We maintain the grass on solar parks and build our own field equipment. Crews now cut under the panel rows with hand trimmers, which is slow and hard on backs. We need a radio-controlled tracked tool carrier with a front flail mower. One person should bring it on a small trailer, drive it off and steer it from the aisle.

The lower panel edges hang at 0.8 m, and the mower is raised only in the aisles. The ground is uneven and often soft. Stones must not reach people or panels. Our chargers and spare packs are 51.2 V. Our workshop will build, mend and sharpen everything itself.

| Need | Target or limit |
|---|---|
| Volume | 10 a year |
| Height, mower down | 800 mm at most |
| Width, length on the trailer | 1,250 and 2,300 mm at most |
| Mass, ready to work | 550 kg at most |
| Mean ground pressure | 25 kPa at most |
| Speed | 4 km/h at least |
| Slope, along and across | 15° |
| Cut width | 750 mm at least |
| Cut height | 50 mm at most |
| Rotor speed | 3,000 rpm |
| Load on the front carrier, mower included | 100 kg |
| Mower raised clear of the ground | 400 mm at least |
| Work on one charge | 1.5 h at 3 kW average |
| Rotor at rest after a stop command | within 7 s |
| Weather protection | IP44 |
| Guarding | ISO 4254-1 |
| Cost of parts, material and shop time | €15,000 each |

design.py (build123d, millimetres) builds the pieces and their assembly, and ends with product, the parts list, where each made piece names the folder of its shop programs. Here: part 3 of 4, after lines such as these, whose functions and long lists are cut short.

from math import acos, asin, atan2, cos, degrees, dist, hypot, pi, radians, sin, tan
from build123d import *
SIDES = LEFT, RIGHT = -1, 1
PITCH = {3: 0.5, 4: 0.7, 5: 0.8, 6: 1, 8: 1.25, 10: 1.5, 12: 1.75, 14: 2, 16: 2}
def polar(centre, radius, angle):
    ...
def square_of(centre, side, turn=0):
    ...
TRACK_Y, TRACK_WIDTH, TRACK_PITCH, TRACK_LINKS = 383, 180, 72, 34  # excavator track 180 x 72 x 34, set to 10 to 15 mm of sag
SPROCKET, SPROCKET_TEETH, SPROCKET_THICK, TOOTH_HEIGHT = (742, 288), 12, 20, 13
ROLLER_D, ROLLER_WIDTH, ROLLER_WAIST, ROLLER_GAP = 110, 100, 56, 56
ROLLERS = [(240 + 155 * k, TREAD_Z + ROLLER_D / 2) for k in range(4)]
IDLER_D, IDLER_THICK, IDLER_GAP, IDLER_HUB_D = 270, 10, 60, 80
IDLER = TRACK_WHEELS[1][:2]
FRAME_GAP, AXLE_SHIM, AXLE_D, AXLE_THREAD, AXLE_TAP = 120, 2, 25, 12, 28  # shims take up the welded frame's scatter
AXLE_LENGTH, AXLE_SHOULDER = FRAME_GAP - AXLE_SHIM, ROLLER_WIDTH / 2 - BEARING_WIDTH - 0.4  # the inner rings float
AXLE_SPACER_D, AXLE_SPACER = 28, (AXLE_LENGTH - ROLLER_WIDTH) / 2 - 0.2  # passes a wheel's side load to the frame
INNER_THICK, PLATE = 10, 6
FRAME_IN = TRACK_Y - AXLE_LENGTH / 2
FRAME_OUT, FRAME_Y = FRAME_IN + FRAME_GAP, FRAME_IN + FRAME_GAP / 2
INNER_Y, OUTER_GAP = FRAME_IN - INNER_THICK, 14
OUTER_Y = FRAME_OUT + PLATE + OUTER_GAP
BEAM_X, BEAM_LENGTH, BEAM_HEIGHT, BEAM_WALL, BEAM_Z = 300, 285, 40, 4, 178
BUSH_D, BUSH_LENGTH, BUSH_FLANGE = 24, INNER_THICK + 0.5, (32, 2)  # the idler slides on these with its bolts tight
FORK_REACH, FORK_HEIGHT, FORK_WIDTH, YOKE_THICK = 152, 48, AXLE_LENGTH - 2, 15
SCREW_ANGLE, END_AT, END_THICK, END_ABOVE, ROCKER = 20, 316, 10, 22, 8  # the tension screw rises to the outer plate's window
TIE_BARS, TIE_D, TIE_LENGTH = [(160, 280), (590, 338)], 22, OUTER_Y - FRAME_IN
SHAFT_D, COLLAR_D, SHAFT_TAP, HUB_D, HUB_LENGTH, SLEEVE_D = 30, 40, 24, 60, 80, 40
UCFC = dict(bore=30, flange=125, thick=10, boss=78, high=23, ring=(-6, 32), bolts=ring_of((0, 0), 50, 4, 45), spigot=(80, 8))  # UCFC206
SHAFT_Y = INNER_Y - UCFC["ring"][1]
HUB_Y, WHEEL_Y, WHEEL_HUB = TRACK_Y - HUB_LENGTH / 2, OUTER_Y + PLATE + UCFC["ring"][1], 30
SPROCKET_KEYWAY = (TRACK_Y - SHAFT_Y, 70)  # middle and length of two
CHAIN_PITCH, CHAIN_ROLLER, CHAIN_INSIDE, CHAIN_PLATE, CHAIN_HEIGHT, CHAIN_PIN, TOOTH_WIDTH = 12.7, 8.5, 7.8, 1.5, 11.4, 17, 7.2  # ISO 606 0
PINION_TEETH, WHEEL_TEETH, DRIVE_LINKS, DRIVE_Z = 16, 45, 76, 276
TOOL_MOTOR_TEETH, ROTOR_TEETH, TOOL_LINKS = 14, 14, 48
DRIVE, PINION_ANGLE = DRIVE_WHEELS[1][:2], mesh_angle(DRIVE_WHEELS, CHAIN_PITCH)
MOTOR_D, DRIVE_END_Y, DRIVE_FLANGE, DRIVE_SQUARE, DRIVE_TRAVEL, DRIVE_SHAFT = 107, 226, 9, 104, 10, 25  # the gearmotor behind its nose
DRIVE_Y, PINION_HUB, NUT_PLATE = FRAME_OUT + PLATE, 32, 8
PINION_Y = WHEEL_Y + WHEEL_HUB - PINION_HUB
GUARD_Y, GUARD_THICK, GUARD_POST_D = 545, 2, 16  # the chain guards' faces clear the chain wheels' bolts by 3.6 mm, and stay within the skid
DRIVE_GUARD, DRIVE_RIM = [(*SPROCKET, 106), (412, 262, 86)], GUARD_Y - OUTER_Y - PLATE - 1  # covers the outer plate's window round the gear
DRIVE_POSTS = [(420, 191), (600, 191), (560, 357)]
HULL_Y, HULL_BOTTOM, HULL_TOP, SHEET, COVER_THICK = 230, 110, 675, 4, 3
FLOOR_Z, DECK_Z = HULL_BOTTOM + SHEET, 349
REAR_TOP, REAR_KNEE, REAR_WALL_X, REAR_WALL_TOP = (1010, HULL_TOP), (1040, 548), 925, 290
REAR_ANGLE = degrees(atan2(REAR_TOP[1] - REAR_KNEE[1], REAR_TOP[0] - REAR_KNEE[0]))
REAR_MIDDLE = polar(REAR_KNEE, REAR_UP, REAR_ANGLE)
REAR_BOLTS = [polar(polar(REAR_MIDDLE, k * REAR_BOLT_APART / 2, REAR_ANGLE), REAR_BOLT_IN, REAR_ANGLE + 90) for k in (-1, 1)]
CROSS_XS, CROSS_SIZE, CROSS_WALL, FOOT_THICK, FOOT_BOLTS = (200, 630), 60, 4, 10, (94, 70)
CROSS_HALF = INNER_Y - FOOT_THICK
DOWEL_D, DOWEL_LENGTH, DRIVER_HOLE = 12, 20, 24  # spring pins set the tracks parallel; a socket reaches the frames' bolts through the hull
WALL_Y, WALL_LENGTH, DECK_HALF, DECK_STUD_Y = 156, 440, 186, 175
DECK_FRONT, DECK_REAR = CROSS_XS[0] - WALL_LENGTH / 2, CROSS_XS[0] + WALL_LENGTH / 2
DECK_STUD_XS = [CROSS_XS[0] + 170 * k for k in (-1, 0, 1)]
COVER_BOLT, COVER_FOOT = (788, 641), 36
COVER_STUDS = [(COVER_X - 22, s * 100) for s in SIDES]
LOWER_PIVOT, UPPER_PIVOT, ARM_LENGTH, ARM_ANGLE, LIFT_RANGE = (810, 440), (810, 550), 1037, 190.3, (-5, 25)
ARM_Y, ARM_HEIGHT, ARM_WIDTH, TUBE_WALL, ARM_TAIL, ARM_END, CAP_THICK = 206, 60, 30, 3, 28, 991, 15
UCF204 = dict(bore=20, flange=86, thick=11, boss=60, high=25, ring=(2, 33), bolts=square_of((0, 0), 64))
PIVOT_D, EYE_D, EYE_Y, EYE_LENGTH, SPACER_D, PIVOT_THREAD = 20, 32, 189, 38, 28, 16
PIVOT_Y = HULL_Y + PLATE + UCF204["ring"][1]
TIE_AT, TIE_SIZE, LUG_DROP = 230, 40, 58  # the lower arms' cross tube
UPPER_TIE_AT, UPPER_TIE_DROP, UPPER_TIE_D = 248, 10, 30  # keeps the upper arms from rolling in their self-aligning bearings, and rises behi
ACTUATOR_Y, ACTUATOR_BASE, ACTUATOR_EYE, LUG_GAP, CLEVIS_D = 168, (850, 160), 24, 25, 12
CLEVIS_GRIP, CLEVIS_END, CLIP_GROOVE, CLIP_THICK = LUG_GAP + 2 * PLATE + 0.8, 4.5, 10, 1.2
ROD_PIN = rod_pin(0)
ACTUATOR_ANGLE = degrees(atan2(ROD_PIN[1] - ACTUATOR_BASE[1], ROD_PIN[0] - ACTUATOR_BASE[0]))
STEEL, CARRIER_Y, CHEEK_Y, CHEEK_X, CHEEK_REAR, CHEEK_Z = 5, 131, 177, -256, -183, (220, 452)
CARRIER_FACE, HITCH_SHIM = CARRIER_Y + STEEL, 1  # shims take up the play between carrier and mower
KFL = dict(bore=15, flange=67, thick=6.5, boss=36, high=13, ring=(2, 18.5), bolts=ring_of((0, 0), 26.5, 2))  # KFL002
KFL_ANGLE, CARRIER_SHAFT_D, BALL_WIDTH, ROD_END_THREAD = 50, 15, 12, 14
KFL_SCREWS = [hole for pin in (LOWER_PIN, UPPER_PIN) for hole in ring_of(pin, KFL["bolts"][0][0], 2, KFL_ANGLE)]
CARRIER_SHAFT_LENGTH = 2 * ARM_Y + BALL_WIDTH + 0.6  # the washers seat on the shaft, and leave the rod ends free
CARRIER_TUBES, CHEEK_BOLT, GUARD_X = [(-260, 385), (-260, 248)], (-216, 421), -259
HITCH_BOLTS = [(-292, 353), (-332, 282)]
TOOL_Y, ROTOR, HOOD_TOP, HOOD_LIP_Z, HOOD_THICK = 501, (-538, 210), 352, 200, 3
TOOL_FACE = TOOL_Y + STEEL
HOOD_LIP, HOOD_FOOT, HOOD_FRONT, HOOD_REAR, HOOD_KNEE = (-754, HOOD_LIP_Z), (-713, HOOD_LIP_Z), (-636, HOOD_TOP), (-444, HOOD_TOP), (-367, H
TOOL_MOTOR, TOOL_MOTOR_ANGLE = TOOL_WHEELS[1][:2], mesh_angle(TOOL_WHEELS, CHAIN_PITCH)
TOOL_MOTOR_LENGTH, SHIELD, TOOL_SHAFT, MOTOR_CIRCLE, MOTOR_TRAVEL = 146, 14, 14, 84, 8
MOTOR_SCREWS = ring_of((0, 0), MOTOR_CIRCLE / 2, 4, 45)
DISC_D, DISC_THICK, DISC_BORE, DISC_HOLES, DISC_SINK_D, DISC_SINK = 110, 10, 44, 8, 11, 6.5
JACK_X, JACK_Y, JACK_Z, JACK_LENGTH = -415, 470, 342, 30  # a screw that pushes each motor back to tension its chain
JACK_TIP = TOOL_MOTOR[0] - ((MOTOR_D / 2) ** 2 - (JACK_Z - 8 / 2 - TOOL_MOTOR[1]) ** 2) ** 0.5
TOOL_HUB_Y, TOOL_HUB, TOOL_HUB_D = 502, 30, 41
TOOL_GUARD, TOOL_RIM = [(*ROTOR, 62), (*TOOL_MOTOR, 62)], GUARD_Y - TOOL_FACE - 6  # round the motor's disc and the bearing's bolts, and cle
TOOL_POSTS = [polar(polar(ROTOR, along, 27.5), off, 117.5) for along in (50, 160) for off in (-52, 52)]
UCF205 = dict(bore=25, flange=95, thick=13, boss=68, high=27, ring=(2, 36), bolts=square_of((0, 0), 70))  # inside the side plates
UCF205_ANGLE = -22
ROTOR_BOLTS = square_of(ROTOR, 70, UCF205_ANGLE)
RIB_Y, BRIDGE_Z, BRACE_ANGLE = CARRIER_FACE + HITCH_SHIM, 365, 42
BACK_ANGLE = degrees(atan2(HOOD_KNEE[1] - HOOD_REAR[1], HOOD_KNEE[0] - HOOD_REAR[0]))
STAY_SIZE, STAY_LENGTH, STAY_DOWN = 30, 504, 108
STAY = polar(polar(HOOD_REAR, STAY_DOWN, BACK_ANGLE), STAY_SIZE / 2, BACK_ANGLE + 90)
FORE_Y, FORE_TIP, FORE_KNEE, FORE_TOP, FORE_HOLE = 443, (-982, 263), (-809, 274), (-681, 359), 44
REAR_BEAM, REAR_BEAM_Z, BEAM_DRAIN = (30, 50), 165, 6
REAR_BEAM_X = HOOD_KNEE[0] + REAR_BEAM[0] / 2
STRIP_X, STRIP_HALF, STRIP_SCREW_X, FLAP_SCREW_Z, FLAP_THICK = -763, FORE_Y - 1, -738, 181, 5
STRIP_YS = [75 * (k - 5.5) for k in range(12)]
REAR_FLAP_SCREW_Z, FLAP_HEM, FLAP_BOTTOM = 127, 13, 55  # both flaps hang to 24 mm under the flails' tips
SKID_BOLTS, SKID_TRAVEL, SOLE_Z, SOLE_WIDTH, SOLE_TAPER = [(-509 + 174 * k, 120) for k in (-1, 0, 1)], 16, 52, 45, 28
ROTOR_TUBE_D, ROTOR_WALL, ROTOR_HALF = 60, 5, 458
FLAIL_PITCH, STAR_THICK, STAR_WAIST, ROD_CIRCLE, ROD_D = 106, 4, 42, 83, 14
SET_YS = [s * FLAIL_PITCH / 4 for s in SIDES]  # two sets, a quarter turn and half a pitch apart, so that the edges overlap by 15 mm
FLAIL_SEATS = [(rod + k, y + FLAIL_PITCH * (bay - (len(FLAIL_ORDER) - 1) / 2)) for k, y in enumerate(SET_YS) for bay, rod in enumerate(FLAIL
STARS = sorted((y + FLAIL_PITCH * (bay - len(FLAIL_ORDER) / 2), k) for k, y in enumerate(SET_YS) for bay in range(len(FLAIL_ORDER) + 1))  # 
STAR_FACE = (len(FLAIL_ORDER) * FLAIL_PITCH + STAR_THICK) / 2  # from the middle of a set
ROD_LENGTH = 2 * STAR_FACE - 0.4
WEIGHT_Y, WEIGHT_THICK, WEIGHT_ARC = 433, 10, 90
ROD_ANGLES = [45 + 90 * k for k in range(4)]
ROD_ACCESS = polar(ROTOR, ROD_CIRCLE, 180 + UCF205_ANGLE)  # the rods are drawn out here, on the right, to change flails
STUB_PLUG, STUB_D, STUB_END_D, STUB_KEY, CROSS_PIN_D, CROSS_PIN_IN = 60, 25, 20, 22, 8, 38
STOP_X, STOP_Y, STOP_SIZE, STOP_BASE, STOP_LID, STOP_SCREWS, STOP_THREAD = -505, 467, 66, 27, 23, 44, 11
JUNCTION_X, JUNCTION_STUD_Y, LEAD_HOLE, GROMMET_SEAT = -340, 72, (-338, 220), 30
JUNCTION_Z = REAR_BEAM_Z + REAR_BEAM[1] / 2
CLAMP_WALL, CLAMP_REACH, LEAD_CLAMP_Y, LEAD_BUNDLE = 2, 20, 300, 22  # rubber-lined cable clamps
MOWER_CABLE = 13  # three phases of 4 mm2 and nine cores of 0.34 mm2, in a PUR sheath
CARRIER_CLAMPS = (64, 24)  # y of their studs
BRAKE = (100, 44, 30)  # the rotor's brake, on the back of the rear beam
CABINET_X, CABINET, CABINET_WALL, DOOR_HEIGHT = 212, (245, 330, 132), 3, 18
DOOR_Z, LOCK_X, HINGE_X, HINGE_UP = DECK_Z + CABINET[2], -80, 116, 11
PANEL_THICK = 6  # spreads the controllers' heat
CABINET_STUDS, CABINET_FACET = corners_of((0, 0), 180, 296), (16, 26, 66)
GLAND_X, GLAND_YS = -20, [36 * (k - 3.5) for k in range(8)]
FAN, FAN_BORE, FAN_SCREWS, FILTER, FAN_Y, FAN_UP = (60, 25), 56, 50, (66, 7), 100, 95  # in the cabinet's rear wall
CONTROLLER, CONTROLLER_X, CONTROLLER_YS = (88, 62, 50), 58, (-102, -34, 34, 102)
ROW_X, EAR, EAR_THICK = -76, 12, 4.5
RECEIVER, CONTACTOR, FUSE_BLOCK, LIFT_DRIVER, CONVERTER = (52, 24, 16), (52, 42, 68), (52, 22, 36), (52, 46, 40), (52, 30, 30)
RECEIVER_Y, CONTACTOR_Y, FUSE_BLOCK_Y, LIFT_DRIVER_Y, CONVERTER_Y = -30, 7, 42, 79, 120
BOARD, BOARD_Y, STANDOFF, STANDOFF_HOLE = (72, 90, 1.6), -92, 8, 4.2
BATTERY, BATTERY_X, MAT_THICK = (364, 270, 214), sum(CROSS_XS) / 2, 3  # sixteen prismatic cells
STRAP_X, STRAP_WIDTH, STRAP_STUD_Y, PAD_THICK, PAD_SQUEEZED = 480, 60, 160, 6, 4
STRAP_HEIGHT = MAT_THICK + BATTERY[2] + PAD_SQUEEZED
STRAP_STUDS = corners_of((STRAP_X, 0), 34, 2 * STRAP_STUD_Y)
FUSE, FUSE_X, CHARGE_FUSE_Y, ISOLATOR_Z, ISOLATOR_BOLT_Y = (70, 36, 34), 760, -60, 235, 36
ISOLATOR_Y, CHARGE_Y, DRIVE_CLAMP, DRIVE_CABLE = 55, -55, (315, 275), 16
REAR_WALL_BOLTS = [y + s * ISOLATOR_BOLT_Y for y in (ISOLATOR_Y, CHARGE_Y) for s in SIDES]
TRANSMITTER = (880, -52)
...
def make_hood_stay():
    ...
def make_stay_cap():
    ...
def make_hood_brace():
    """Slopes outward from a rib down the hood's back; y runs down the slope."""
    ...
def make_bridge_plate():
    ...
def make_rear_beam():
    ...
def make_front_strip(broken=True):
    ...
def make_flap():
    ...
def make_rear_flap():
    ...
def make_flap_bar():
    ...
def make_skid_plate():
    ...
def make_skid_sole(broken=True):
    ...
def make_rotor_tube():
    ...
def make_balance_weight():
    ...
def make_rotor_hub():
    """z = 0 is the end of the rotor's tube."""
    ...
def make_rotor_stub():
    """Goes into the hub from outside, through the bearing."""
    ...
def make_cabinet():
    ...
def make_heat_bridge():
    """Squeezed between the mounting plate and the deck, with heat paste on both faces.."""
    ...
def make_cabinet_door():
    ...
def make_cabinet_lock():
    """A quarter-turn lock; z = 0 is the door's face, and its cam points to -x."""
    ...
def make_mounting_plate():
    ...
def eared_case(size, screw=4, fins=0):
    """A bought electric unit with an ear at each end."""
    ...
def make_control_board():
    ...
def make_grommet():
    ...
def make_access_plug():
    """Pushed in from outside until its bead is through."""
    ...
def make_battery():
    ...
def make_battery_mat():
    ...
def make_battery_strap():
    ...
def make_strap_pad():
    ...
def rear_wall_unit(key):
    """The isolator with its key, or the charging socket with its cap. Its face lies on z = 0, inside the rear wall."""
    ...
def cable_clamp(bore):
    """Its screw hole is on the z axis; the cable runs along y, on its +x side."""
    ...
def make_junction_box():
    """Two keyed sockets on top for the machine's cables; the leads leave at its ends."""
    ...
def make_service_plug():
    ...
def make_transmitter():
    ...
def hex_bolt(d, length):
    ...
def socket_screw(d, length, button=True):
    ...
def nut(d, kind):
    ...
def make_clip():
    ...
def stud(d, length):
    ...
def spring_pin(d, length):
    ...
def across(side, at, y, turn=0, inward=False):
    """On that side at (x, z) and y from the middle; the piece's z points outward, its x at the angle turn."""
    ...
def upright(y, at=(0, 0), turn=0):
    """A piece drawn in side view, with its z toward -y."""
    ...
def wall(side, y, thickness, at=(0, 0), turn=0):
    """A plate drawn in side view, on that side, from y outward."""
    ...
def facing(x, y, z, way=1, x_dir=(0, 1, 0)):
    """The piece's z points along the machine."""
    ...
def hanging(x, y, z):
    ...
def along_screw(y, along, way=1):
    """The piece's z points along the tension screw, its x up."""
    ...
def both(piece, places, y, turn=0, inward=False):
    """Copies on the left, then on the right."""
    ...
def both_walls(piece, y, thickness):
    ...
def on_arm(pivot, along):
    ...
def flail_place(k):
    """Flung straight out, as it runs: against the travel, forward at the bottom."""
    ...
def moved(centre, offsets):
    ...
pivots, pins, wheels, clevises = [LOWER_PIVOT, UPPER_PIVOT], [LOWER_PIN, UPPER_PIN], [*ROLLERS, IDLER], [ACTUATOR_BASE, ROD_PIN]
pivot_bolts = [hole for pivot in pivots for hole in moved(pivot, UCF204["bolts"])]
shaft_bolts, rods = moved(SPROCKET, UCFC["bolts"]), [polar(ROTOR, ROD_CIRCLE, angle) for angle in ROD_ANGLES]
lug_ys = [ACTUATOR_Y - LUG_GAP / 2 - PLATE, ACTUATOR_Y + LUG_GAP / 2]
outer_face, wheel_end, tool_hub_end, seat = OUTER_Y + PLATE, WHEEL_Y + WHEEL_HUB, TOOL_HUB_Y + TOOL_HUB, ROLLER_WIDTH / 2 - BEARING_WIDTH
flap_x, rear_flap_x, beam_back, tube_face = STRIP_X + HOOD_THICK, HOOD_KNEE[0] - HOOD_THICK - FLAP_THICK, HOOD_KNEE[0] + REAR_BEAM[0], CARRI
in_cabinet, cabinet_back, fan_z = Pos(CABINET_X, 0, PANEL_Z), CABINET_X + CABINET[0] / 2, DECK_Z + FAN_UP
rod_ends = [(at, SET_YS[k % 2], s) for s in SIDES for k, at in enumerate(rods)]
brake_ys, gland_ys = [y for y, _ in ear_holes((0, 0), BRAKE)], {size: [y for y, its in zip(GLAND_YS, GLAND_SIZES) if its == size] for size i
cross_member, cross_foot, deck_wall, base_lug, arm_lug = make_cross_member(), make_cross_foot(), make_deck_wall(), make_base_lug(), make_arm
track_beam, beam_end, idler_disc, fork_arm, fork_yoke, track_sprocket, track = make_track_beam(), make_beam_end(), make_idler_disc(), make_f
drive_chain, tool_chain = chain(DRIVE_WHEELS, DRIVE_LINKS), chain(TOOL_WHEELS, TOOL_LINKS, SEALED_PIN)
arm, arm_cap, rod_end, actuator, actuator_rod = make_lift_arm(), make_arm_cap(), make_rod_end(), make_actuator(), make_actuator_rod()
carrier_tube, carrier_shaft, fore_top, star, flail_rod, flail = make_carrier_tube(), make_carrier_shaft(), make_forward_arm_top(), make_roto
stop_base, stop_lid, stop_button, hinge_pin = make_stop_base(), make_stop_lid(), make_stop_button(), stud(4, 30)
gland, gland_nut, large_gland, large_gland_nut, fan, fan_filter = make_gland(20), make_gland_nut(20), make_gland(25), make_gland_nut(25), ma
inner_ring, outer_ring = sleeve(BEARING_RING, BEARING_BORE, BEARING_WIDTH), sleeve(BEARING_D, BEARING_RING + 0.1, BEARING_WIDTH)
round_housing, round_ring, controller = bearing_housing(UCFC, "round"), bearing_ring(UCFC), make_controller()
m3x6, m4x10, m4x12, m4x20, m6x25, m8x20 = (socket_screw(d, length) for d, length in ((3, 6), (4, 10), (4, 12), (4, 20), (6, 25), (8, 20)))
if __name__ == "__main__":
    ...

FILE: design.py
    weld_stud, stud18, stud25, lead_clamp, carrier_clamp = stud(6, 12), stud(6, 18), stud(6, 25), cable_clamp(LEAD_BUNDLE), cable_clamp(MOWER_CABLE)
    hex6x16, hex8x20, hex8x30, hex10x30, hex12x30, hex16x200 = hex_bolt(6, 16), hex_bolt(8, 20), hex_bolt(8, JACK_LENGTH), hex_bolt(10, 30), hex_bolt(12, 30), hex_bolt(16, 200)
    nut6, nut10, nut12, nut16, thin8, thin14, thin16 = nut(6, "lock"), nut(10, "lock"), nut(12, "lock"), nut(16, "plain"), nut(8, "thin"), nut(ROD_END_THREAD, "thin"), nut(16, "thin")

    cross_pin, hood_brace, axle_spacer, wheel_key = spring_pin(CROSS_PIN_D, ROTOR_TUBE_D), make_hood_brace(), make_axle_spacer(), make_wheel_key()
    sprocket_key, slide_bush, rocker, flap_bar = parallel_key(SHAFT_D, SPROCKET_KEYWAY[1]), make_slide_bush(), sleeve(30, 17, ROCKER), make_flap_bar()
    balance_weight, jack_lug, fuse = make_balance_weight(), make_jack_lug(), eared_case(FUSE, 6)
    washer6, washer8, washer12, wide8, standoff = sleeve(18, 6.4, 1.6), sleeve(24, 8.4, 2), sleeve(24, 13, 2.5), sleeve(36, 8.4, 2), sleeve(STANDOFF_HOLE, 3, STANDOFF + PANEL_THICK)

    assembly = Compound(children=[
        make_hull_floor(),  # Hull floor-1
        *both_walls(make_hull_side(), HULL_Y, PLATE),  # Hull side
        *[upright(0, (x, BEAM_Z)) * cross_member for x in CROSS_XS],  # Cross member
        *both(cross_foot, [(x, BEAM_Z) for x in CROSS_XS], CROSS_HALF),  # Cross foot
        *both(spring_pin(DOWEL_D, DOWEL_LENGTH), [(x, BEAM_Z) for x in CROSS_XS], CROSS_HALF - 2),  # Foot dowel
        *[Pos(CROSS_XS[0], 0, 0) * Rot(0, 0, 90 - 90 * s) * deck_wall for s in SIDES],  # Deck wall
        facing(DECK_FRONT + 6, 0, FLOOR_Z) * make_bulkhead(),  # Bulkhead-1
        *[wall(s, y, PLATE) * base_lug for s in SIDES for y in lug_ys],  # Base lug
        make_deck(),  # Deck-1
        Pos(0, 0, DECK_Z) * make_edge_protector(),  # Edge protector-1
        *[Pos(x, s * DECK_STUD_Y, DECK_Z - 2 * SHEET) * stud18 for s in SIDES for x in DECK_STUD_XS],  # Deck stud
        *[Pos(x, s * DECK_STUD_Y, DECK_Z) * nut6 for s in SIDES for x in DECK_STUD_XS],  # Deck nut
        make_housing_cover(),  # Housing cover-1
        *[Pos(x, y, DECK_Z - SHEET) * stud18 for x, y in COVER_STUDS],  # Cover stud
        *[Pos(x, y, DECK_Z + COVER_THICK) * nut6 for x, y in COVER_STUDS],  # Cover nut
        *both(m8x20, [COVER_BOLT], HULL_Y + PLATE),  # Cover bolt
        Plane((REAR_MIDDLE[0], 0, REAR_MIDDLE[1]), x_dir=(0, 1, 0), z_dir=(-sin(radians(REAR_ANGLE)), 0, cos(radians(REAR_ANGLE)))).location * make_rear_panel(),  # Rear panel-1
        *both(hex8x20, REAR_BOLTS, HULL_Y + PLATE),  # Rear panel bolt
        *both(nut(8, "plain"), [COVER_BOLT, *REAR_BOLTS], HULL_Y - COVER_THICK, inward=True),  # Housing nut

        *both_walls(make_inner_plate(), INNER_Y, INNER_THICK),  # Inner plate
        *both_walls(make_roller_plate(), FRAME_OUT, PLATE),  # Roller plate
        *both_walls(make_outer_plate(), OUTER_Y, PLATE),  # Outer plate
        *[facing(BEAM_X + BEAM_LENGTH / 2, s * FRAME_Y, BEAM_Z, x_dir=(0, 0, 1)) * track_beam for s in SIDES],  # Track beam
        *[along_screw(s * FRAME_Y, END_AT) * beam_end for s in SIDES],  # Beam end
        *both(make_tie_bar(), TIE_BARS, FRAME_IN),  # Tie bar
        *both(hex12x30, TIE_BARS, INNER_Y, inward=True),  # Tie bolt
        *both(hex_bolt(10, 20), FRAME_BOLTS, CROSS_HALF, inward=True),  # Foot bolt
        *both(make_roller(), ROLLERS, TRACK_Y),  # Roller
        *both(make_idler_hub(), [IDLER], TRACK_Y),  # Idler hub
        *[across(s, IDLER, TRACK_Y + k * IDLER_GAP / 2, inward=k < 0) * idler_disc for s in SIDES for k in (-1, 1)],  # Idler disc
        *both(make_axle(), wheels, TRACK_Y),  # Axle
        *[across(s, at, TRACK_Y + k * seat, inward=k < 0) * inner_ring for s in SIDES for at in wheels for k in (-1, 1)],  # Wheel bearing 2RS inner ring
        *[across(s, at, TRACK_Y + k * seat, inward=k < 0) * outer_ring for s in SIDES for at in wheels for k in (-1, 1)],  # Wheel bearing 2RS outer ring
        *[across(s, at, TRACK_Y + k * ROLLER_WIDTH / 2, inward=k < 0) * axle_spacer for s in SIDES for at in wheels for k in (-1, 1)],  # Axle spacer
        *both(sleeve(AXLE_SPACER_D, 13, AXLE_SHIM), ROLLERS, FRAME_IN + AXLE_LENGTH),  # Axle shim
        *both(hex12x30, ROLLERS, INNER_Y, inward=True),  # Inner axle bolt
        *both(hex12x30, ROLLERS[:-1], FRAME_OUT + PLATE),  # Outer axle bolt
        *both(make_plate_spacer(), ROLLERS[-1:], FRAME_OUT + PLATE),  # Plate spacer
        *both(hex_bolt(12, 45), ROLLERS[-1:], outer_face),  # Rear axle bolt
        *[across(s, IDLER, TRACK_Y + k * AXLE_LENGTH / 2, inward=k < 0) * slide_bush for s in SIDES for k in (-1, 1)],  # Slide bush
        *[across(s, IDLER, TRACK_Y + k * (AXLE_LENGTH / 2 + BUSH_LENGTH + BUSH_FLANGE[1]), inward=k < 0) * hex12x30 for s in SIDES for k in (-1, 1)],  # Idler bolt
        *[wall(s, y, PLATE, IDLER, SCREW_ANGLE) * fork_arm for s in SIDES for y in (TRACK_Y - FORK_WIDTH / 2, TRACK_Y + FORK_WIDTH / 2 - PLATE)],  # Fork arm
        *[along_screw(s * TRACK_Y, FORK_REACH) * fork_yoke for s in SIDES],  # Fork yoke
        *[along_screw(s * TRACK_Y, FORK_REACH, -1) * hex16x200 for s in SIDES],  # Tension screw
        *[along_screw(s * TRACK_Y, at, way) * nut16 for s in SIDES for at, way in ((FORK_REACH + YOKE_THICK, 1), (END_AT - ROCKER, -1))],  # Tension nut
        *[along_screw(s * TRACK_Y, END_AT - ROCKER - 14.8, -1) * thin16 for s in SIDES],  # Tension lock nut
        *[along_screw(s * TRACK_Y, END_AT, -1) * rocker for s in SIDES],  # Spherical washer
        *both(track_sprocket, [SPROCKET], TRACK_Y - SPROCKET_THICK / 2),  # Track sprocket
        *both(make_sprocket_hub(), [SPROCKET], HUB_Y),  # Sprocket hub
        *both(make_sprocket_shaft(), [SPROCKET], SHAFT_Y),  # Sprocket shaft
        *both(make_shaft_sleeve(), [SPROCKET], HUB_Y + HUB_LENGTH),  # Shaft sleeve
        *[across(s, SPROCKET, TRACK_Y, turn) * sprocket_key for s in SIDES for turn in (0, 180)],  # Sprocket key
        *[across(s, SPROCKET, WHEEL_Y, turn) * wheel_key for s in SIDES for turn in (0, 180)],  # Chain wheel key
        *[across(s, SPROCKET, y, 90, y < TRACK_Y) * round_housing for s in SIDES for y in (INNER_Y, outer_face)],  # Shaft bearing housing
        *[across(s, SPROCKET, y, 90, y < TRACK_Y) * round_ring for s in SIDES for y in (INNER_Y, outer_face)],  # Shaft bearing insert
        *both(hex_bolt(10, 35), shaft_bolts, INNER_Y - UCFC["thick"], inward=True),  # Inner bearing bolt
        *both(hex10x30, shaft_bolts, outer_face + UCFC["thick"]),  # Outer bearing bolt
        *[across(s, at, y, 0, y > TRACK_Y) * nut10 for s in SIDES for y in (FRAME_IN, OUTER_Y) for at in shaft_bolts],  # Shaft bearing nut
        *both(chain_sprocket(WHEEL_TEETH, SHAFT_D, 70, WHEEL_HUB, keyways=2), [SPROCKET], WHEEL_Y),  # Chain wheel
        *both(sleeve(45, 10.5, 3), [SPROCKET], wheel_end),  # Chain wheel washer
        *both(hex_bolt(10, 20), [SPROCKET], wheel_end + 3),  # Chain wheel bolt
        *both(make_gearmotor(), [DRIVE], DRIVE_Y),  # Gearmotor
        *both(motor_shaft(DRIVE_SHAFT, 35, 0, PINION_Y - DRIVE_Y, PINION_HUB, 8), [DRIVE], DRIVE_Y, PINION_ANGLE),  # Gearmotor shaft
        *both(hex_bolt(8, 25), square_of(DRIVE, DRIVE_SQUARE), DRIVE_Y + DRIVE_FLANGE),  # Gearmotor bolt
        *both(make_nut_plate(), [DRIVE], FRAME_OUT - NUT_PLATE),  # Gearmotor nut plate
        *both(chain_sprocket(PINION_TEETH, DRIVE_SHAFT, 50, PINION_HUB), [DRIVE], PINION_Y, PINION_ANGLE),  # Drive pinion
        *both(wide8, [DRIVE], wheel_end),  # Pinion washer
        *both(hex8x20, [DRIVE], wheel_end + 2),  # Pinion bolt
        *[upright(s * (wheel_end - TOOTH_WIDTH / 2)) * drive_chain for s in SIDES],  # Drive chain
        *both_walls(make_drive_guard(), GUARD_Y + GUARD_THICK / 2, 0),  # Drive guard
        *both_walls(make_drive_guard_rim(), GUARD_Y - DRIVE_RIM / 2, 0),  # Drive guard rim
        *both(make_drive_guard_post(), DRIVE_POSTS, outer_face),  # Drive guard post
        *both(socket_screw(6, 20), DRIVE_POSTS, GUARD_Y + GUARD_THICK),  # Drive guard screw
        *[upright(s * TRACK_Y) * track for s in SIDES],  # Track

        *both(bearing_housing(UCF204, "square"), pivots, HULL_Y + PLATE),  # Pivot bearing housing
        *both(bearing_ring(UCF204), pivots, HULL_Y + PLATE),  # Pivot bearing insert
        *both(socket_screw(10, 30), pivot_bolts, HULL_Y, inward=True),  # Pivot bearing bolt
        *both(nut10, pivot_bolts, HULL_Y + PLATE + UCF204["thick"]),  # Pivot bearing nut
        *[upright(s * ARM_Y, pivot, ARM_ANGLE) * arm for s in SIDES for pivot in pivots],  # Lift arm
        *[upright(s * ARM_Y, on_arm(pivot, ARM_END), ARM_ANGLE) * Plane.YZ.location * arm_cap for s in SIDES for pivot in pivots],  # Arm cap
        *both(make_arm_eye(), pivots, EYE_Y),  # Arm eye
        *both(make_pivot_spacer(), pivots, EYE_Y + EYE_LENGTH),  # Pivot spacer
        *both(make_pivot_pin(), pivots, PIVOT_Y, inward=True),  # Pivot pin
        *both(sleeve(30, 17, 3), pivots, EYE_Y, inward=True),  # Pivot washer
        *both(nut(PIVOT_THREAD, "lock"), pivots, EYE_Y - 3, inward=True),  # Pivot nut
        upright(0, on_arm(LOWER_PIVOT, TIE_AT), ARM_ANGLE) * make_arm_tie(),  # Arm tie-1
        upright(ARM_Y - ARM_WIDTH / 2, polar(on_arm(UPPER_PIVOT, UPPER_TIE_AT), UPPER_TIE_DROP, ARM_ANGLE + 90)) * make_upper_tie(),  # Upper tie-1
        *[wall(s, y, PLATE, ROD_PIN, ARM_ANGLE) * arm_lug for s in SIDES for y in lug_ys],  # Arm lug
        *[upright(s * ARM_Y, pin, ARM_ANGLE) * rod_end for s in SIDES for pin in pins],  # Rod end
        *[upright(s * ARM_Y, on_arm(pivot, ARM_END + CAP_THICK), ARM_ANGLE) * Plane.YZ.location * thin14 for s in SIDES for pivot in pivots],  # Rod end lock nut
        *[upright(s * ACTUATOR_Y, ACTUATOR_BASE, ACTUATOR_ANGLE) * actuator for s in SIDES],  # Actuator
        *[upright(s * ACTUATOR_Y, ACTUATOR_BASE, ACTUATOR_ANGLE) * actuator_rod for s in SIDES],  # Actuator rod
        *both(make_clevis_pin(), clevises, lug_ys[0]),  # Clevis pin
        *both(make_clip(), clevises, lug_ys[0] + CLEVIS_GRIP + 0.05, -90),  # Clevis clip

        *both_walls(make_carrier_plate(), CARRIER_Y, STEEL),  # Carrier plate
        make_left_cheek(),  # Left cheek-1
        make_right_cheek(),  # Right cheek-1
        *[upright(0, at) * carrier_tube for at in CARRIER_TUBES],  # Carrier tube
        facing(GUARD_X, 0, CARRIER_TUBES[0][1] + TIE_SIZE / 2, x_dir=(0, 0, 1)) * make_guard_bar(),  # Guard bar-1
        *[facing(tube_face, y, CARRIER_TUBES[0][1], -1) * weld_stud for y in CARRIER_CLAMPS],  # Carrier stud
        *[facing(tube_face, y, CARRIER_TUBES[0][1], -1) * carrier_clamp for y in CARRIER_CLAMPS],  # Carrier cable clamp
        *[facing(tube_face - CLAMP_WALL, y, CARRIER_TUBES[0][1], -1) * nut6 for y in CARRIER_CLAMPS],  # Carrier clamp nut
        *both(make_cheek_spacer(), [CHEEK_BOLT], CARRIER_FACE),  # Cheek spacer
        *both(socket_screw(10, 60), [CHEEK_BOLT], CHEEK_Y),  # Cheek bolt
        *both(nut10, [CHEEK_BOLT], CARRIER_Y, inward=True),  # Cheek nut
        *both(bearing_housing(KFL, "oval"), pins, CHEEK_Y, KFL_ANGLE),  # Carrier bearing housing
        *both(bearing_ring(KFL), pins, CHEEK_Y),  # Carrier bearing insert
        *both(socket_screw(6, 20), KFL_SCREWS, CHEEK_Y + KFL["thick"]),  # Carrier bearing screw
        *both(nut6, KFL_SCREWS, CHEEK_Y - STEEL, inward=True),  # Carrier bearing nut
        *both(make_carrier_spacer(), pins, CHEEK_Y + KFL["ring"][1]),  # Carrier spacer
        *[upright(CARRIER_SHAFT_LENGTH / 2, pin) * carrier_shaft for pin in pins],  # Carrier shaft
        *both(washer8, pins, CARRIER_SHAFT_LENGTH / 2),  # Carrier shaft washer
        *both(hex8x20, pins, CARRIER_SHAFT_LENGTH / 2 + 2),  # Carrier shaft bolt
        *both(sleeve(19, 13, HITCH_SHIM), HITCH_BOLTS, CARRIER_FACE),  # Hitch shim
        *both(hex12x30, HITCH_BOLTS, RIB_Y + STEEL),  # Hitch bolt
        *both(nut12, HITCH_BOLTS, CARRIER_Y, inward=True),  # Hitch nut

        make_hood(),  # Hood-1
        wall(LEFT, TOOL_Y, STEEL) * make_left_mower_side(),  # Left mower side-1
        wall(RIGHT, TOOL_Y, STEEL) * make_right_mower_side(),  # Right mower side-1
        across(RIGHT, ROD_ACCESS, TOOL_Y) * make_access_plug(),  # Access plug-1
        *both_walls(make_forward_arm_plate(), FORE_Y, STEEL),  # Forward arm plate
        *[Pos(0, s * (FORE_Y + STEEL + TOOL_Y) / 2, 0) * fore_top for s in SIDES],  # Forward arm top
        *both_walls(make_hood_rib(), RIB_Y, STEEL),  # Hood rib
        *[Pos(0, s * (RIB_Y + STEEL), HOOD_TOP) * Rot(-BRACE_ANGLE if s == RIGHT else BRACE_ANGLE + 180, 0, 0) * Pos(0, 0, min(s, 0) * SHEET) * hood_brace for s in SIDES],  # Hood brace
        upright(0, STAY, BACK_ANGLE) * make_hood_stay(),  # Hood stay-1
        *both(make_stay_cap(), [STAY], STAY_LENGTH / 2, BACK_ANGLE),  # Stay cap
        Pos(0, 0, BRIDGE_Z) * make_bridge_plate(),  # Bridge plate-1
        upright(0, (REAR_BEAM_X, REAR_BEAM_Z)) * make_rear_beam(),  # Rear beam-1
        make_front_strip(),  # Front strip-1
        *[Pos(STRIP_SCREW_X, y, HOOD_LIP_Z + HOOD_THICK) * washer6 for y in STRIP_YS],  # Strip washer
        *[Pos(STRIP_SCREW_X, y, HOOD_LIP_Z + HOOD_THICK + 1.6) * hex6x16 for y in STRIP_YS],  # Strip screw
        *[hanging(STRIP_SCREW_X, y, HOOD_LIP_Z - HOOD_THICK) * nut6 for y in STRIP_YS],  # Strip nut
        facing(flap_x, 0, FLAP_SCREW_Z) * make_flap(),  # Flap-1
        facing(rear_flap_x, 0, REAR_FLAP_SCREW_Z) * make_rear_flap(),  # Rear flap-1
        *[facing(x, 0, z) * flap_bar for x, z in ((flap_x + FLAP_THICK, FLAP_SCREW_Z), (rear_flap_x - PLATE, REAR_FLAP_SCREW_Z))],  # Flap bar
        *[facing(x, y, z, way) * hex6x16 for x, z, way in ((STRIP_X, FLAP_SCREW_Z, -1), (HOOD_KNEE[0], REAR_FLAP_SCREW_Z, 1)) for y in STRIP_YS],  # Flap screw
        *both_walls(make_skid_plate(), TOOL_FACE, STEEL),  # Skid plate
        *both_walls(make_skid_sole(), TOOL_FACE, SOLE_WIDTH),  # Skid sole
        *both(washer12, SKID_BOLTS, TOOL_FACE + STEEL),  # Skid washer
        *both(hex12x30, SKID_BOLTS, TOOL_FACE + STEEL + 2.5),  # Skid bolt
        *both(nut12, SKID_BOLTS, TOOL_Y, inward=True),  # Skid nut
        upright(ROTOR_HALF, ROTOR) * make_rotor_tube(),  # Rotor tube-1
        *[upright(y + STAR_THICK / 2, ROTOR, ROD_ANGLES[k]) * star for y, k in STARS],  # Rotor star
        *[across(s, ROTOR, WEIGHT_Y, turn) * balance_weight for s in SIDES for turn in (90, 270)],  # Balance weight
        *both(make_rotor_hub(), [ROTOR], ROTOR_HALF),  # Rotor hub
        *both(make_rotor_stub(), [ROTOR], ROTOR_HALF),  # Rotor stub
        *[facing(ROTOR[0] - ROTOR_TUBE_D / 2, s * (ROTOR_HALF - CROSS_PIN_IN), ROTOR[1]) * cross_pin for s in SIDES],  # Rotor spring pin
        *[upright(SET_YS[k % 2] + ROD_LENGTH / 2, at) * flail_rod for k, at in enumerate(rods)],  # Flail rod
        *[across(s, at, STAR_FACE + s * y) * washer8 for at, y, s in rod_ends],  # Flail rod washer
        *[across(s, at, STAR_FACE + s * y + 2) * hex8x20 for at, y, s in rod_ends],  # Flail rod bolt
        *[flail_place(k) * flail for k in range(len(FLAIL_SEATS))],  # Flail
        *both(bearing_housing(UCF205, "square"), [ROTOR], TOOL_Y, UCF205_ANGLE, True),  # Rotor bearing housing
        *both(bearing_ring(UCF205), [ROTOR], TOOL_Y, inward=True),  # Rotor bearing insert
        *both(hex10x30, ROTOR_BOLTS, TOOL_FACE),  # Rotor bearing bolt
        *both(nut10, ROTOR_BOLTS, TOOL_Y - UCF205["thick"], inward=True),  # Rotor bearing nut
        *both(parallel_key(STUB_END_D, STUB_KEY), [ROTOR], TOOL_HUB_Y + TOOL_HUB / 2),  # Rotor key
        *both(chain_sprocket(ROTOR_TEETH, STUB_END_D, TOOL_HUB_D, TOOL_HUB), [ROTOR], TOOL_HUB_Y),  # Rotor sprocket
        *both(wide8, [ROTOR], tool_hub_end),  # Rotor washer
        *both(hex8x20, [ROTOR], tool_hub_end + 2),  # Rotor bolt
        *both(make_tool_motor_front(), [TOOL_MOTOR], TOOL_Y),  # Mower motor front shield
        *both(make_tool_motor_can(), [TOOL_MOTOR], TOOL_Y),  # Mower motor
        *both(make_tool_motor_back(), [TOOL_MOTOR], TOOL_Y),  # Mower motor rear shield
        *both(motor_shaft(TOOL_SHAFT, 20, -12, TOOL_HUB_Y - TOOL_Y, TOOL_HUB, 6), [TOOL_MOTOR], TOOL_Y, TOOL_MOTOR_ANGLE),  # Mower motor shaft
        *[facing(JACK_X + STEEL / 2, s * JACK_Y, JACK_Z, s, (0, s, 0)) * jack_lug for s in SIDES],  # Jack lug
        *[facing(JACK_TIP - JACK_LENGTH, s * JACK_Y, JACK_Z, -1) * hex8x30 for s in SIDES],  # Jack screw
        *[facing(x, s * JACK_Y, JACK_Z, way) * thin8 for s in SIDES for x, way in ((JACK_X, -1), (JACK_X + STEEL, 1))],  # Jack nut
        *both(make_motor_disc(), [TOOL_MOTOR], TOOL_FACE),  # Motor disc
        *both(socket_screw(6, 20, button=False), moved(TOOL_MOTOR, MOTOR_SCREWS), TOOL_FACE + DISC_THICK - DISC_SINK),  # Motor screw
        *both(chain_sprocket(TOOL_MOTOR_TEETH, TOOL_SHAFT, TOOL_HUB_D, TOOL_HUB), [TOOL_MOTOR], TOOL_HUB_Y, TOOL_MOTOR_ANGLE),  # Motor sprocket
        *both(washer6, [TOOL_MOTOR], tool_hub_end),  # Motor sprocket washer
        *both(hex_bolt(6, 12), [TOOL_MOTOR], tool_hub_end + 1.6),  # Motor sprocket bolt
        *[upright(s * (tool_hub_end - TOOTH_WIDTH / 2)) * tool_chain for s in SIDES],  # Mower chain
        *both_walls(make_mower_guard(), GUARD_Y + GUARD_THICK / 2, 0),  # Mower guard
        *both_walls(make_mower_guard_rim(), GUARD_Y - TOOL_RIM / 2, 0),  # Mower guard rim
        *both(make_mower_guard_post(), TOOL_POSTS, TOOL_FACE),  # Mower guard post
        *both(socket_screw(6, 20), TOOL_POSTS, GUARD_Y + GUARD_THICK),  # Mower guard screw

        *[Pos(STOP_X, s * STOP_Y, HOOD_TOP) * stop_base for s in SIDES],  # Stop box
        *[Pos(STOP_X, s * STOP_Y, HOOD_TOP + STOP_BASE) * stop_lid for s in SIDES],  # Stop box lid
        *[Pos(STOP_X, s * STOP_Y, HOOD_TOP + STOP_BASE + STOP_LID) * stop_button for s in SIDES],  # Emergency stop button
        *[Pos(x, y, HOOD_TOP + STOP_BASE + STOP_LID - 2) * m4x10 for s in SIDES for x, y in square_of((STOP_X, s * STOP_Y), 51)],  # Stop lid screw
        *[hanging(STOP_X + k * STOP_SCREWS / 2, s * STOP_Y, HOOD_TOP - HOOD_THICK) * m4x12 for s in SIDES for k in (-1, 1)],  # Stop box screw
        Pos(JUNCTION_X, 0, JUNCTION_Z) * make_junction_box(),  # Junction box-1
        facing(beam_back, 0, REAR_BEAM_Z) * eared_case(BRAKE, 6, fins=4),  # Rotor brake-1
        *[facing(beam_back, y, REAR_BEAM_Z) * weld_stud for y in brake_ys],  # Brake stud
        *[facing(beam_back + EAR_THICK, y, REAR_BEAM_Z) * nut6 for y in brake_ys],  # Brake nut
        *[Pos(REAR_BEAM_X, s * y, JUNCTION_Z) * weld_stud for s in SIDES for y in (JUNCTION_STUD_Y, LEAD_CLAMP_Y)],  # Beam stud
        *[Pos(REAR_BEAM_X, s * LEAD_CLAMP_Y, JUNCTION_Z) * lead_clamp for s in SIDES],  # Mower cable clamp
        *[Pos(REAR_BEAM_X, s * y, JUNCTION_Z + grip) * nut6 for s in SIDES for y, grip in ((JUNCTION_STUD_Y, 4), (LEAD_CLAMP_Y, CLAMP_WALL))],  # Beam nut
        *both(stud(6, 15), [DRIVE_CLAMP], WALL_Y),  # Wall stud
        *both(cable_clamp(DRIVE_CABLE), [DRIVE_CLAMP], WALL_Y + SHEET, -90),  # Drive cable clamp
        *both(nut6, [DRIVE_CLAMP], WALL_Y + SHEET + CLAMP_WALL),  # Wall nut
        *both(make_grommet(), [LEAD_HOLE], RIB_Y),  # Grommet
        Pos(-306, 40, 405) * make_service_plug(),  # Service plug-1

        Pos(BATTERY_X, 0, FLOOR_Z) * make_battery_mat(),  # Battery mat-1
        Pos(BATTERY_X, 0, FLOOR_Z + MAT_THICK) * make_battery(),  # Battery-1
        Pos(STRAP_X, 0, FLOOR_Z) * make_battery_strap(),  # Battery strap-1
        Pos(STRAP_X, 0, FLOOR_Z + STRAP_HEIGHT) * make_strap_pad(),  # Strap pad-1
        *[Pos(x, y, HULL_BOTTOM) * stud18 for x, y in FLOOR_STUDS],  # Floor stud
        *[Pos(x, y, FLOOR_Z + COVER_THICK) * nut6 for x, y in STRAP_STUDS],  # Strap nut
        Pos(FUSE_X, 0, FLOOR_Z) * fuse,  # Main fuse-1
        Pos(FUSE_X, CHARGE_FUSE_Y, FLOOR_Z) * fuse,  # Charge fuse-1
        *[Pos(x, y, FLOOR_Z + EAR_THICK) * nut6 for x, y in FUSE_STUDS],  # Fuse nut
        facing(REAR_WALL_X - SHEET, ISOLATOR_Y, ISOLATOR_Z) * rear_wall_unit(key=True),  # Isolator switch-1
        facing(REAR_WALL_X - SHEET, CHARGE_Y, ISOLATOR_Z) * rear_wall_unit(key=False),  # Charging socket-1
        *[facing(REAR_WALL_X, y, ISOLATOR_Z) * m6x25 for y in REAR_WALL_BOLTS],  # Rear wall screw
        *[facing(REAR_WALL_X - SHEET - 10, y, ISOLATOR_Z, -1) * nut6 for y in REAR_WALL_BOLTS],  # Rear wall nut
        Pos(CABINET_X, 0, DECK_Z) * make_cabinet(),  # Cabinet-1
        Pos(CABINET_X, 0, DOOR_Z) * make_cabinet_door(),  # Cabinet door-1
        Pos(CABINET_X + LOCK_X, 0, DOOR_Z + DOOR_HEIGHT) * make_cabinet_lock(),  # Cabinet lock-1
        *both(hinge_pin, [(CABINET_X + HINGE_X, DOOR_Z + HINGE_UP)], CABINET[1] / 2 - 1.5, inward=True),  # Hinge pin
        *[hanging(CABINET_X + GLAND_X, y, DECK_Z) * gland for y in gland_ys[20]],  # Cable gland
        *[Pos(CABINET_X + GLAND_X, y, DECK_Z + CABINET_WALL) * gland_nut for y in gland_ys[20]],  # Gland nut
        *[hanging(CABINET_X + GLAND_X, y, DECK_Z) * large_gland for y in gland_ys[25]],  # Motor cable gland
        *[Pos(CABINET_X + GLAND_X, y, DECK_Z + CABINET_WALL) * large_gland_nut for y in gland_ys[25]],  # Motor gland nut
        *[facing(cabinet_back - CABINET_WALL, s * FAN_Y, fan_z, -1) * fan for s in SIDES],  # Fan
        *[facing(cabinet_back, s * FAN_Y, fan_z) * fan_filter for s in SIDES],  # Fan filter
        *[facing(cabinet_back + FILTER[1], y, z) * m4x20 for s in SIDES for y, z in square_of((s * FAN_Y, fan_z), FAN_SCREWS)],  # Fan screw
        Pos(CABINET_X + CONTROLLER_X, 0, DECK_Z) * make_heat_bridge(),  # Heat bridge-1
        in_cabinet * Pos(0, 0, -PANEL_THICK) * make_mounting_plate(),  # Mounting plate-1
        *[Pos(CABINET_X + x, y, DECK_Z - SHEET) * stud25 for x, y in CABINET_STUDS],  # Cabinet stud
        *[in_cabinet * Pos(x, y) * nut6 for x, y in CABINET_STUDS],  # Cabinet nut
        *[in_cabinet * Pos(CONTROLLER_X, y) * controller for y in CONTROLLER_YS],  # Motor controller
        in_cabinet * Pos(ROW_X, RECEIVER_Y) * eared_case(RECEIVER),  # Radio receiver-1
        in_cabinet * Pos(ROW_X, CONTACTOR_Y) * eared_case(CONTACTOR),  # Contactor-1
        in_cabinet * Pos(ROW_X, FUSE_BLOCK_Y) * eared_case(FUSE_BLOCK),  # Fuse block-1
        in_cabinet * Pos(ROW_X, LIFT_DRIVER_Y) * eared_case(LIFT_DRIVER, fins=4),  # Lift driver-1
        in_cabinet * Pos(ROW_X, CONVERTER_Y) * eared_case(CONVERTER, fins=3),  # Converter-1
        *[in_cabinet * Pos(x, y, EAR_THICK) * m4x10 for x, y in PANEL_SCREWS],  # Unit screw
        *[in_cabinet * Pos(x, y, -PANEL_THICK) * standoff for x, y in STANDOFFS],  # Standoff
        in_cabinet * Pos(ROW_X, BOARD_Y, STANDOFF) * make_control_board(),  # Control board-1
        *[in_cabinet * Pos(x, y, STANDOFF + BOARD[2]) * m3x6 for x, y in STANDOFFS],  # Board screw
        Pos(*TRANSMITTER, HULL_TOP) * make_transmitter(),  # Transmitter-1
    ])

    # ------------------------------------------------------------ the product

    def each(name, count=1, start=0):
        return [f"{name}-{start + k + 1}" for k in range(count)]

    def mine(side, name, count=1):
        """The copies of a piece on that side."""
        return each(name, count, 0 if side == LEFT else count)

    def level(k, *names):
        """The left and right copies on the lower (0) or upper (1) arms."""
        return [f"{name}-{first + k}" for name in names for first in (1, 3)]

    def made(material, finish, *names):
        return {name: {"folder": name.lower().replace(" ", "_"), "material": material, "finish": finish} for name in names}

    def bought(what, finish, material, grams, **more):
        return {"bought": what, "finish": finish, "material": material, "grams": grams, **more}

    def standard(what, *names, finish="zinc steel"):
        return {name: {"bought": what, "finish": finish} for name in names}

    def thread(d, start, end, male=False, pitch=None):
        return {"male": male, "d": d, "pitch": pitch or PITCH[d], "from": list(start), "to": list(end)}

    def unit(what, finish, material, **grams):
        return {name.replace("_", " "): bought(what, finish, material, weight) for name, weight in grams.items()}

    BLACK, YELLOW, ZINC, FLAKE, CAST = "#17181a paint", "#f0b90b paint", "zinc steel", "#3a3b3d zinc flake", "#263326 paint"
    S235, S355, C45 = "mild steel S235", "structural steel S355", "steel C45"
    GEARMOTOR = "brushless motor 48 V 1.5 kW with 12:1 planetary gearbox, 54 N m at 250 rpm, Hall sensors and spring brake 8 N m, IP65"
    MOWER_MOTOR = "brushless motor 48 V 1.5 kW 3000 rpm with Hall sensors, 107 mm, IP44 or better"
    ACTUATOR = "linear actuator 48 V 200 W, 6 kN, 100 mm stroke, 15 mm/s, self-locking screw with Hall encoder and end switches, IP44 or better"
    STOP = "emergency stop station IP65, 40 mm mushroom, two NC contacts 24 V 6 A"
    DOOR = "ABS door for the 245 x 330 enclosure, with gasket and quarter-turn lock"
    drive_end, tool_end = PINION_Y - DRIVE_Y + PINION_HUB - 0.5, TOOL_HUB_Y - TOOL_Y + TOOL_HUB - 0.5

    pieces = {
        **made(S355, BLACK, "Hull side", "Cross member", "Cross foot", "Base lug", "Inner plate", "Roller plate", "Outer plate", "Track beam", "Beam end", "Tie bar", "Idler hub",
               "Idler disc", "Fork arm", "Fork yoke", "Track sprocket", "Sprocket hub", "Lift arm", "Arm cap", "Arm eye", "Arm tie", "Arm lug", "Carrier plate",
               "Carrier tube", "Guard bar", "Forward arm plate", "Hood rib", "Rear beam", "Skid plate", "Skid sole", "Rotor tube", "Rotor star", "Rotor hub",
               "Hood stay", "Hood brace", "Left mower side", "Right mower side", "Upper tie", "Balance weight", "Jack lug"),
        **made(S235, BLACK, "Hull floor", "Deck wall", "Bulkhead", "Deck", "Housing cover", "Battery strap", "Hood", "Forward arm top", "Stay cap",
               "Drive guard", "Drive guard rim", "Drive guard post", "Mower guard", "Mower guard rim", "Mower guard post"),
        **made("structural steel S355MC", BLACK, "Left cheek", "Right cheek"),
        **made(S235, YELLOW, "Rear panel", "Bridge plate"),
        **made(S235, "#59636e paint", "Front strip"),
        **made(S235, ZINC, "Flap bar", "Axle spacer", "Plate spacer", "Shaft sleeve", "Pivot spacer", "Cheek spacer", "Carrier spacer"),
        **made(S355, ZINC, "Gearmotor nut plate"),
        **made(C45, BLACK, "Roller"),
        **made(C45, ZINC, "Axle", "Sprocket shaft", "Pivot pin", "Clevis pin", "Rotor stub", "Slide bush"),
        **made("hardened shaft steel", "steel", "Carrier shaft", "Flail rod"),
        **made("wear steel 450 HB", BLACK, "Flail"),
        **made("aluminium 6061-T6", "aluminium", "Motor disc"),
        **made("aluminium 5052-H32", "aluminium", "Mounting plate", "Heat bridge"),
        **made("rubber EPDM", "black rubber", "Flap", "Rear flap", "Battery mat"),
        **made("FR4", "green", "Control board"),
        "Track": bought("rubber track 180 x 72 x 34 with steel cores and cords", "#2b2a29 rubber", "rubber NR", 23000),
        "Drive chain": bought(f"roller chain 08B-1, {DRIVE_LINKS} links", "blackened steel", "steel", 670),
        "Mower chain": bought(f"sealed O-ring roller chain 428, 12.7 mm pitch, {TOOL_LINKS} links", "blackened steel", "steel", 520),
        "Chain wheel": bought("chain sprocket 08B-1, 45 teeth, plate with a welded hub 70 x 30, bore 30 H7 with two keyways", "blackened steel", C45, 1920),
        "Drive pinion": bought("chain sprocket 08B-1, 16 teeth, bore 25 H7 with keyway", "blackened steel", C45, 425),
        "Rotor sprocket": bought("chain sprocket 08B-1, 14 teeth, bore 20 H7 with keyway", "steel", C45, 265),
        "Rotor spring pin": bought("spring pin ISO 8752 8 x 60", "steel", "spring steel", 14),
        "Foot dowel": bought("spring pin ISO 8752 12 x 20", "steel", "spring steel", 11),
        "Spherical washer": bought("spherical washer with its conical seat, DIN 6319 C and D for M16", "blackened steel", "steel", 28),
        "Axle shim": bought("shim washers 13 x 28 in steps of 0.2 mm, stacked to the gap: 2 mm as drawn", ZINC, "steel", 8),
        "Housing nut": bought("weld nut DIN 929 M8", BLACK, "steel", 5, threads=[thread(8, (0, 0, 0), (0, 0, 6.8))]),
        "Motor sprocket": bought("chain sprocket 08B-1, 14 teeth, bore 14 H7 with keyway", "steel", C45, 300),
        "Sprocket key": bought("parallel key DIN 6885 A 8 x 7 x 70", "steel", C45, 30),
        "Chain wheel key": bought("parallel key DIN 6885 B 8 x 7 x 30", "steel", C45, 13),
        "Rotor key": bought("parallel key DIN 6885 A 6 x 6 x 22", "steel", C45, 6),
        "Shaft bearing housing": bought("flange bearing UCFC206, sealed", CAST, "cast iron", 1000),
        "Shaft bearing insert": bought("flange bearing UCFC206, sealed", "steel", "bearing steel 100Cr6", 310),
        "Pivot bearing housing": bought("flange bearing UCF204, sealed", CAST, "cast iron", 490),
        "Pivot bearing insert": bought("flange bearing UCF204, sealed", "steel", "bearing steel 100Cr6", 120),
        "Rotor bearing housing": bought("flange bearing UCF205, sealed", CAST, "cast iron", 600),
        "Rotor bearing insert": bought("flange bearing UCF205, sealed", "steel", "bearing steel 100Cr6", 200),
        "Carrier bearing housing": bought("flange bearing KFL002, sealed", ZINC, "zinc", 65),
        "Carrier bearing insert": bought("flange bearing KFL002, sealed", "steel", "bearing steel 100Cr6", 40),
        "Rod end": bought("rod end SA15, M14 male", ZINC, "steel", 140, threads=[thread(14, (-63, 0, 0), (-22, 0, 0), True)]),
        "Gearmotor": bought(GEARMOTOR, "#141414 paint", "steel", 11500),
        "Gearmotor shaft": bought(GEARMOTOR, "steel", "steel", 400, threads=[thread(8, (0, 0, drive_end), (0, 0, drive_end - 20))]),
        "Mower motor": bought(MOWER_MOTOR, "#0c0c0e paint", "steel", 4000),
        "Mower motor front shield": bought(MOWER_MOTOR, "aluminium", "aluminium A380", 300, threads=[thread(6, (x, y, 0), (x, y, -13)) for x, y in MOTOR_SCREWS]),
        "Mower motor rear shield": bought(MOWER_MOTOR, "aluminium", "aluminium A380", 280),
        "Mower motor shaft": bought(MOWER_MOTOR, "steel", "steel", 120, threads=[thread(6, (0, 0, tool_end), (0, 0, tool_end - 15))]),
        "Actuator": bought(ACTUATOR, "grey paint", "aluminium 6063-T6", 3300),
        "Actuator rod": bought(ACTUATOR, "chrome", "stainless steel 304", 700),
        "Stop box": bought(STOP, "black plastic", "PC", 70, threads=[thread(4, (k * STOP_SCREWS / 2, 0, 0), (k * STOP_SCREWS / 2, 0, STOP_THREAD)) for k in (-1, 1)]),
        "Stop box lid": bought(STOP, "#f2a900 plastic", "PC", 45, threads=[thread(4, (x, y, STOP_LID - 2), (x, y, STOP_LID - 14)) for x, y in square_of((0, 0), 51)]),
        "Emergency stop button": bought(STOP, "#d3313b plastic", "PC", 50),
        "Cabinet": bought("ABS enclosure 245 x 330 x 150, IP65", "#d4d6d2 plastic", "ABS", 1100),  # its floor and back are cut in the shop and bedded in sealant
        "Cabinet door": bought(DOOR, "#d4d6d2 plastic", "ABS", 360),
        "Cabinet lock": bought(DOOR, "#c4c6c2 plastic", "PA6-GF30", 25),
        "Cable gland": bought("cable gland M20 x 1.5, IP68, for 6 to 13 mm", "black plastic", "PA6", 12, threads=[thread(20, (0, 0, 0), (0, 0, -8), True, 1.5)]),
        "Hinge pin": bought("grooved pin ISO 8744 4 x 30", "steel", "stainless steel 304", 3),
        "Gland nut": bought("lock nut M20 x 1.5 for a cable gland", "black plastic", "PA6", 2, threads=[thread(20, (0, 0, 0), (0, 0, 5), pitch=1.5)]),
        "Motor cable gland": bought("cable gland M25 x 1.5, IP68, for 9 to 17 mm", "black plastic", "PA6", 18, threads=[thread(25, (0, 0, 0), (0, 0, -8), True, 1.5)]),
        "Motor gland nut": bought("lock nut M25 x 1.5 for a cable gland", "black plastic", "PA6", 3, threads=[thread(25, (0, 0, 0), (0, 0, 5), pitch=1.5)]),
        "Fan": bought("axial fan 60 x 25, 12 V 3 W, 55 m3/h, IP55, with M4 inserts", "black plastic", "PA6-GF30", 65,
                      threads=[thread(4, (x, y, 0), (x, y, 12)) for x, y in square_of((0, 0), FAN_SCREWS)]),
        "Fan filter": bought("louvred filter for a 60 mm fan, IP54", "#d4d6d2 plastic", "ABS", 20),
        "Edge protector": bought("steel-cored rubber edge protector for 4 mm sheet, 0.45 m", "black rubber", "rubber EPDM", 30),
        "Drive cable clamp": bought("rubber-lined cable clamp DIN 3016, 16 mm", ZINC, "steel", 10),
        "Carrier cable clamp": bought("rubber-lined cable clamp DIN 3016, 13 mm", "black paint", "steel", 8),
        "Mower cable clamp": bought("rubber-lined cable clamp DIN 3016, 22 mm", ZINC, "steel", 12),
        **{name: bought("weld stud M6 x 12, without flange", "copper", "steel", 3, threads=[thread(6, (0, 0, 12), (0, 0, 1), True)]) for name in ("Beam stud", "Brake stud", "Carrier stud")},
        "Hitch shim": bought("shim ring DIN 988 13 x 19 x 1", ZINC, "steel", 1),
        "Strap pad": bought("self-adhesive EPDM foam tape 50 x 6", "black rubber", "foam", 10),
        "Access plug": bought("rubber blanking plug for a 30 mm hole in 5 mm plate", "black rubber", "rubber EPDM", 8),
        "Grommet": bought("open cable grommet for a 30 mm hole in 5 mm plate", "black rubber", "rubber EPDM", 4),
        "Battery": bought("LiFePO4 battery 51.2 V 100 Ah 5120 Wh, 200 A, 400 A for 30 s, IP67, with BMS protection and thermistor", "black plastic", "steel", 38000),
        "Main fuse": bought("time-lag fuse 200 A 80 V in its sealed holder", "black plastic", "PA6-GF30", 130),
        "Charge fuse": bought("fuse 40 A 80 V in its sealed holder", "black plastic", "PA6-GF30", 120),
        "Fuse block": bought("fuse block 80 V with a 15 A and a 5 A fuse", "black plastic", "PA6-GF30", 50),
        "Isolator switch": bought("battery isolator switch with key, 60 V 300 A, IP44 or better", "#b3261e plastic", "PA6-GF30", 220),
        "Charging socket": bought("keyed two-pole charging socket 60 V 50 A, touch-proof, with cap, IP44 or better", "black plastic", "PA6-GF30", 150),
        "Contactor": bought("main contactor 60 V 250 A, 400 A for 60 s, with mirror contact, coil 12 V 4 W, and a precharge timer that its coil input powers", "black plastic", "PA6-GF30", 480),
        "Rotor brake": bought("dynamic brake for two motors, IP65: relay 100 A with coil 12 V 2.5 W, whose NC contacts put a star of 0.25 ohm resistors on the phases", "aluminium", "aluminium 6063-T6", 380),
        "Motor controller": bought("brushless motor controller 48 V, 40 A, 90 A peak, with M8 supply studs, plug-in motor terminals, Hall input, brake output and an opto-isolated 12 V enable that cuts its gate drivers",
                                   "aluminium", "aluminium 6063-T6", 450),
        "Lift driver": bought("twin actuator driver 48 V 2 x 10 A, with opto-isolated 12 V enable, synchronised by Hall pulses", "blue plastic", "aluminium 6063-T6", 150),
        "Converter": bought("DC-DC converter 48 V to 12 V 3 A, fused", "aluminium", "aluminium 6063-T6", 120),
        "Radio receiver": bought("radio receiver 2.4 GHz 5 V with serial output and failsafe", "black plastic", "ABS", 20),
        "Junction box": bought("junction box IP65 with two keyed sockets, 60 V 100 A and 12 signal pins", "black plastic", "PA6-GF30", 280),
        "Service plug": bought("sealed two-pole plug 12 V with cap, IP44 or better", "#f0b000 plastic", "PA6", 5),
        "Transmitter": bought("radio transmitter 2.4 GHz with two sticks", "#121512 plastic", "ABS", 600),
        "Chain wheel washer": bought("end washer 10.5 x 45 x 3", FLAKE, "steel", 35),
        "Pinion washer": bought("mudguard washer 8.4 x 36 x 2", FLAKE, "steel", 15),
        "Rotor washer": bought("mudguard washer 8.4 x 36 x 2", ZINC, "steel", 15),
        **unit("washer ISO 7093 M6, 6.4 x 18 x 1.6", ZINC, "steel", Motor_sprocket_washer=3, Strip_washer=3),
        **unit("washer ISO 7093 M8, 8.4 x 24 x 2", ZINC, "steel", Carrier_shaft_washer=6, Flail_rod_washer=6),
        **standard("BEARING 6204 with C3 clearance", "Wheel bearing 2RS inner ring", "Wheel bearing 2RS outer ring", finish="steel"),
        **standard("ISO7380 M3x6 with locking patch", "Board screw"),
        **standard("ISO7380 M4x10", "Stop lid screw"),
        **standard("ISO7380 M4x10 with locking patch", "Unit screw"),
        **standard("ISO7380 M4x12 with locking patch", "Stop box screw"),
        **standard("ISO7380 M4x20 with locking patch", "Fan screw"),
        **standard("ISO7380 M6x20", "Carrier bearing screw"),
        **standard("ISO7380 M6x20 with locking patch", "Drive guard screw", "Mower guard screw"),
        **standard("ISO7380 M6x25", "Rear wall screw"),
        **standard("STUD M6x15", "Wall stud"),
        **standard("STUD M6x18", "Deck stud", "Cover stud", "Floor stud"),
        **standard("STUD M6x25", "Cabinet stud"),
        **standard("ISO7380 M8x20 with locking patch", "Cover bolt"),
        **standard("ISO7380 M10x30", "Pivot bearing bolt", finish=FLAKE),
        **standard("ISO7380 M10x60", "Cheek bolt"),
        **standard("ISO4762 M6x20 with thread lock", "Motor screw", finish=FLAKE),
        **standard("ISO4017 M6x12 with thread lock", "Motor sprocket bolt"),
        **standard("ISO4017 M6x16", "Strip screw"),
        **standard("ISO4017 M6x16 with thread lock", "Flap screw"),
        **standard("ISO4017 M8x20 with thread lock", "Rear panel bolt", "Pinion bolt", "Carrier shaft bolt", "Flail rod bolt", "Rotor bolt"),
        **standard("ISO4017 M8x25 with thread lock", "Gearmotor bolt", finish=FLAKE),
        **standard("ISO4017 M8x30", "Jack screw"),
        **standard("ISO4017 M10x20 with thread lock", "Foot bolt", "Chain wheel bolt"),
        **standard("ISO4017 M10x30", "Outer bearing bolt", "Rotor bearing bolt", finish=FLAKE),
        **standard("ISO4017 M10x35", "Inner bearing bolt", finish=FLAKE),
        **standard("ISO4017 M12x30", "Hitch bolt", finish=FLAKE),
        **standard("ISO4017 M12x30", "Skid bolt"),
        **standard("ISO4017 M12x30 with thread lock", "Tie bolt", "Inner axle bolt", "Outer axle bolt", "Idler bolt", finish=FLAKE),
        **standard("ISO4017 M12x45 with thread lock", "Rear axle bolt"),
        **standard("ISO4017 M16x200", "Tension screw"),
        **standard("ISO7040 M6", "Strip nut", "Deck nut", "Cover nut", "Cabinet nut", "Strap nut", "Fuse nut", "Wall nut", "Beam nut", "Brake nut", "Carrier clamp nut", "Rear wall nut", "Carrier bearing nut"),
        **standard("ISO7040 M10", "Shaft bearing nut", "Pivot bearing nut", "Cheek nut", "Rotor bearing nut", finish=FLAKE),
        **standard("ISO7040 M12", "Hitch nut", "Skid nut"),
        **standard("ISO7040 M16", "Pivot nut"),
        **standard("ISO4032 M16", "Tension nut"),
        **standard("ISO4035 M8", "Jack nut"),
        **standard("ISO4035 M14", "Rod end lock nut"),
        **standard("ISO4035 M16", "Tension lock nut"),
        **standard("ISO7089 M12", "Skid washer"),
        **standard("ISO7089 M16", "Pivot washer"),
        **standard("DIN6799 10", "Clevis clip"),
        **standard(f"STANDOFF M3x{STANDOFF + PANEL_THICK}", "Standoff"),
    }

    NAME, ACROSS, FLAILS = {LEFT: "left", RIGHT: "right"}, [0, 1, 0], each("Flail", len(FLAIL_SEATS))
    MOWER_SIDES = {LEFT: "Left mower side-1", RIGHT: "Right mower side-1"}
    UP, DOWN, FRONT, REAR = (0, 0, 1), (0, 0, -1), (-1, 0, 0), (1, 0, 0)
    ARM_PARTS = ("Lift arm", "Arm cap", "Arm eye", "Pivot spacer", "Pivot pin", "Pivot washer", "Pivot nut", "Pivot bearing insert", "Rod end", "Rod end lock nut",
                 "Carrier bearing insert", "Carrier spacer", "Carrier shaft washer", "Carrier shaft bolt")
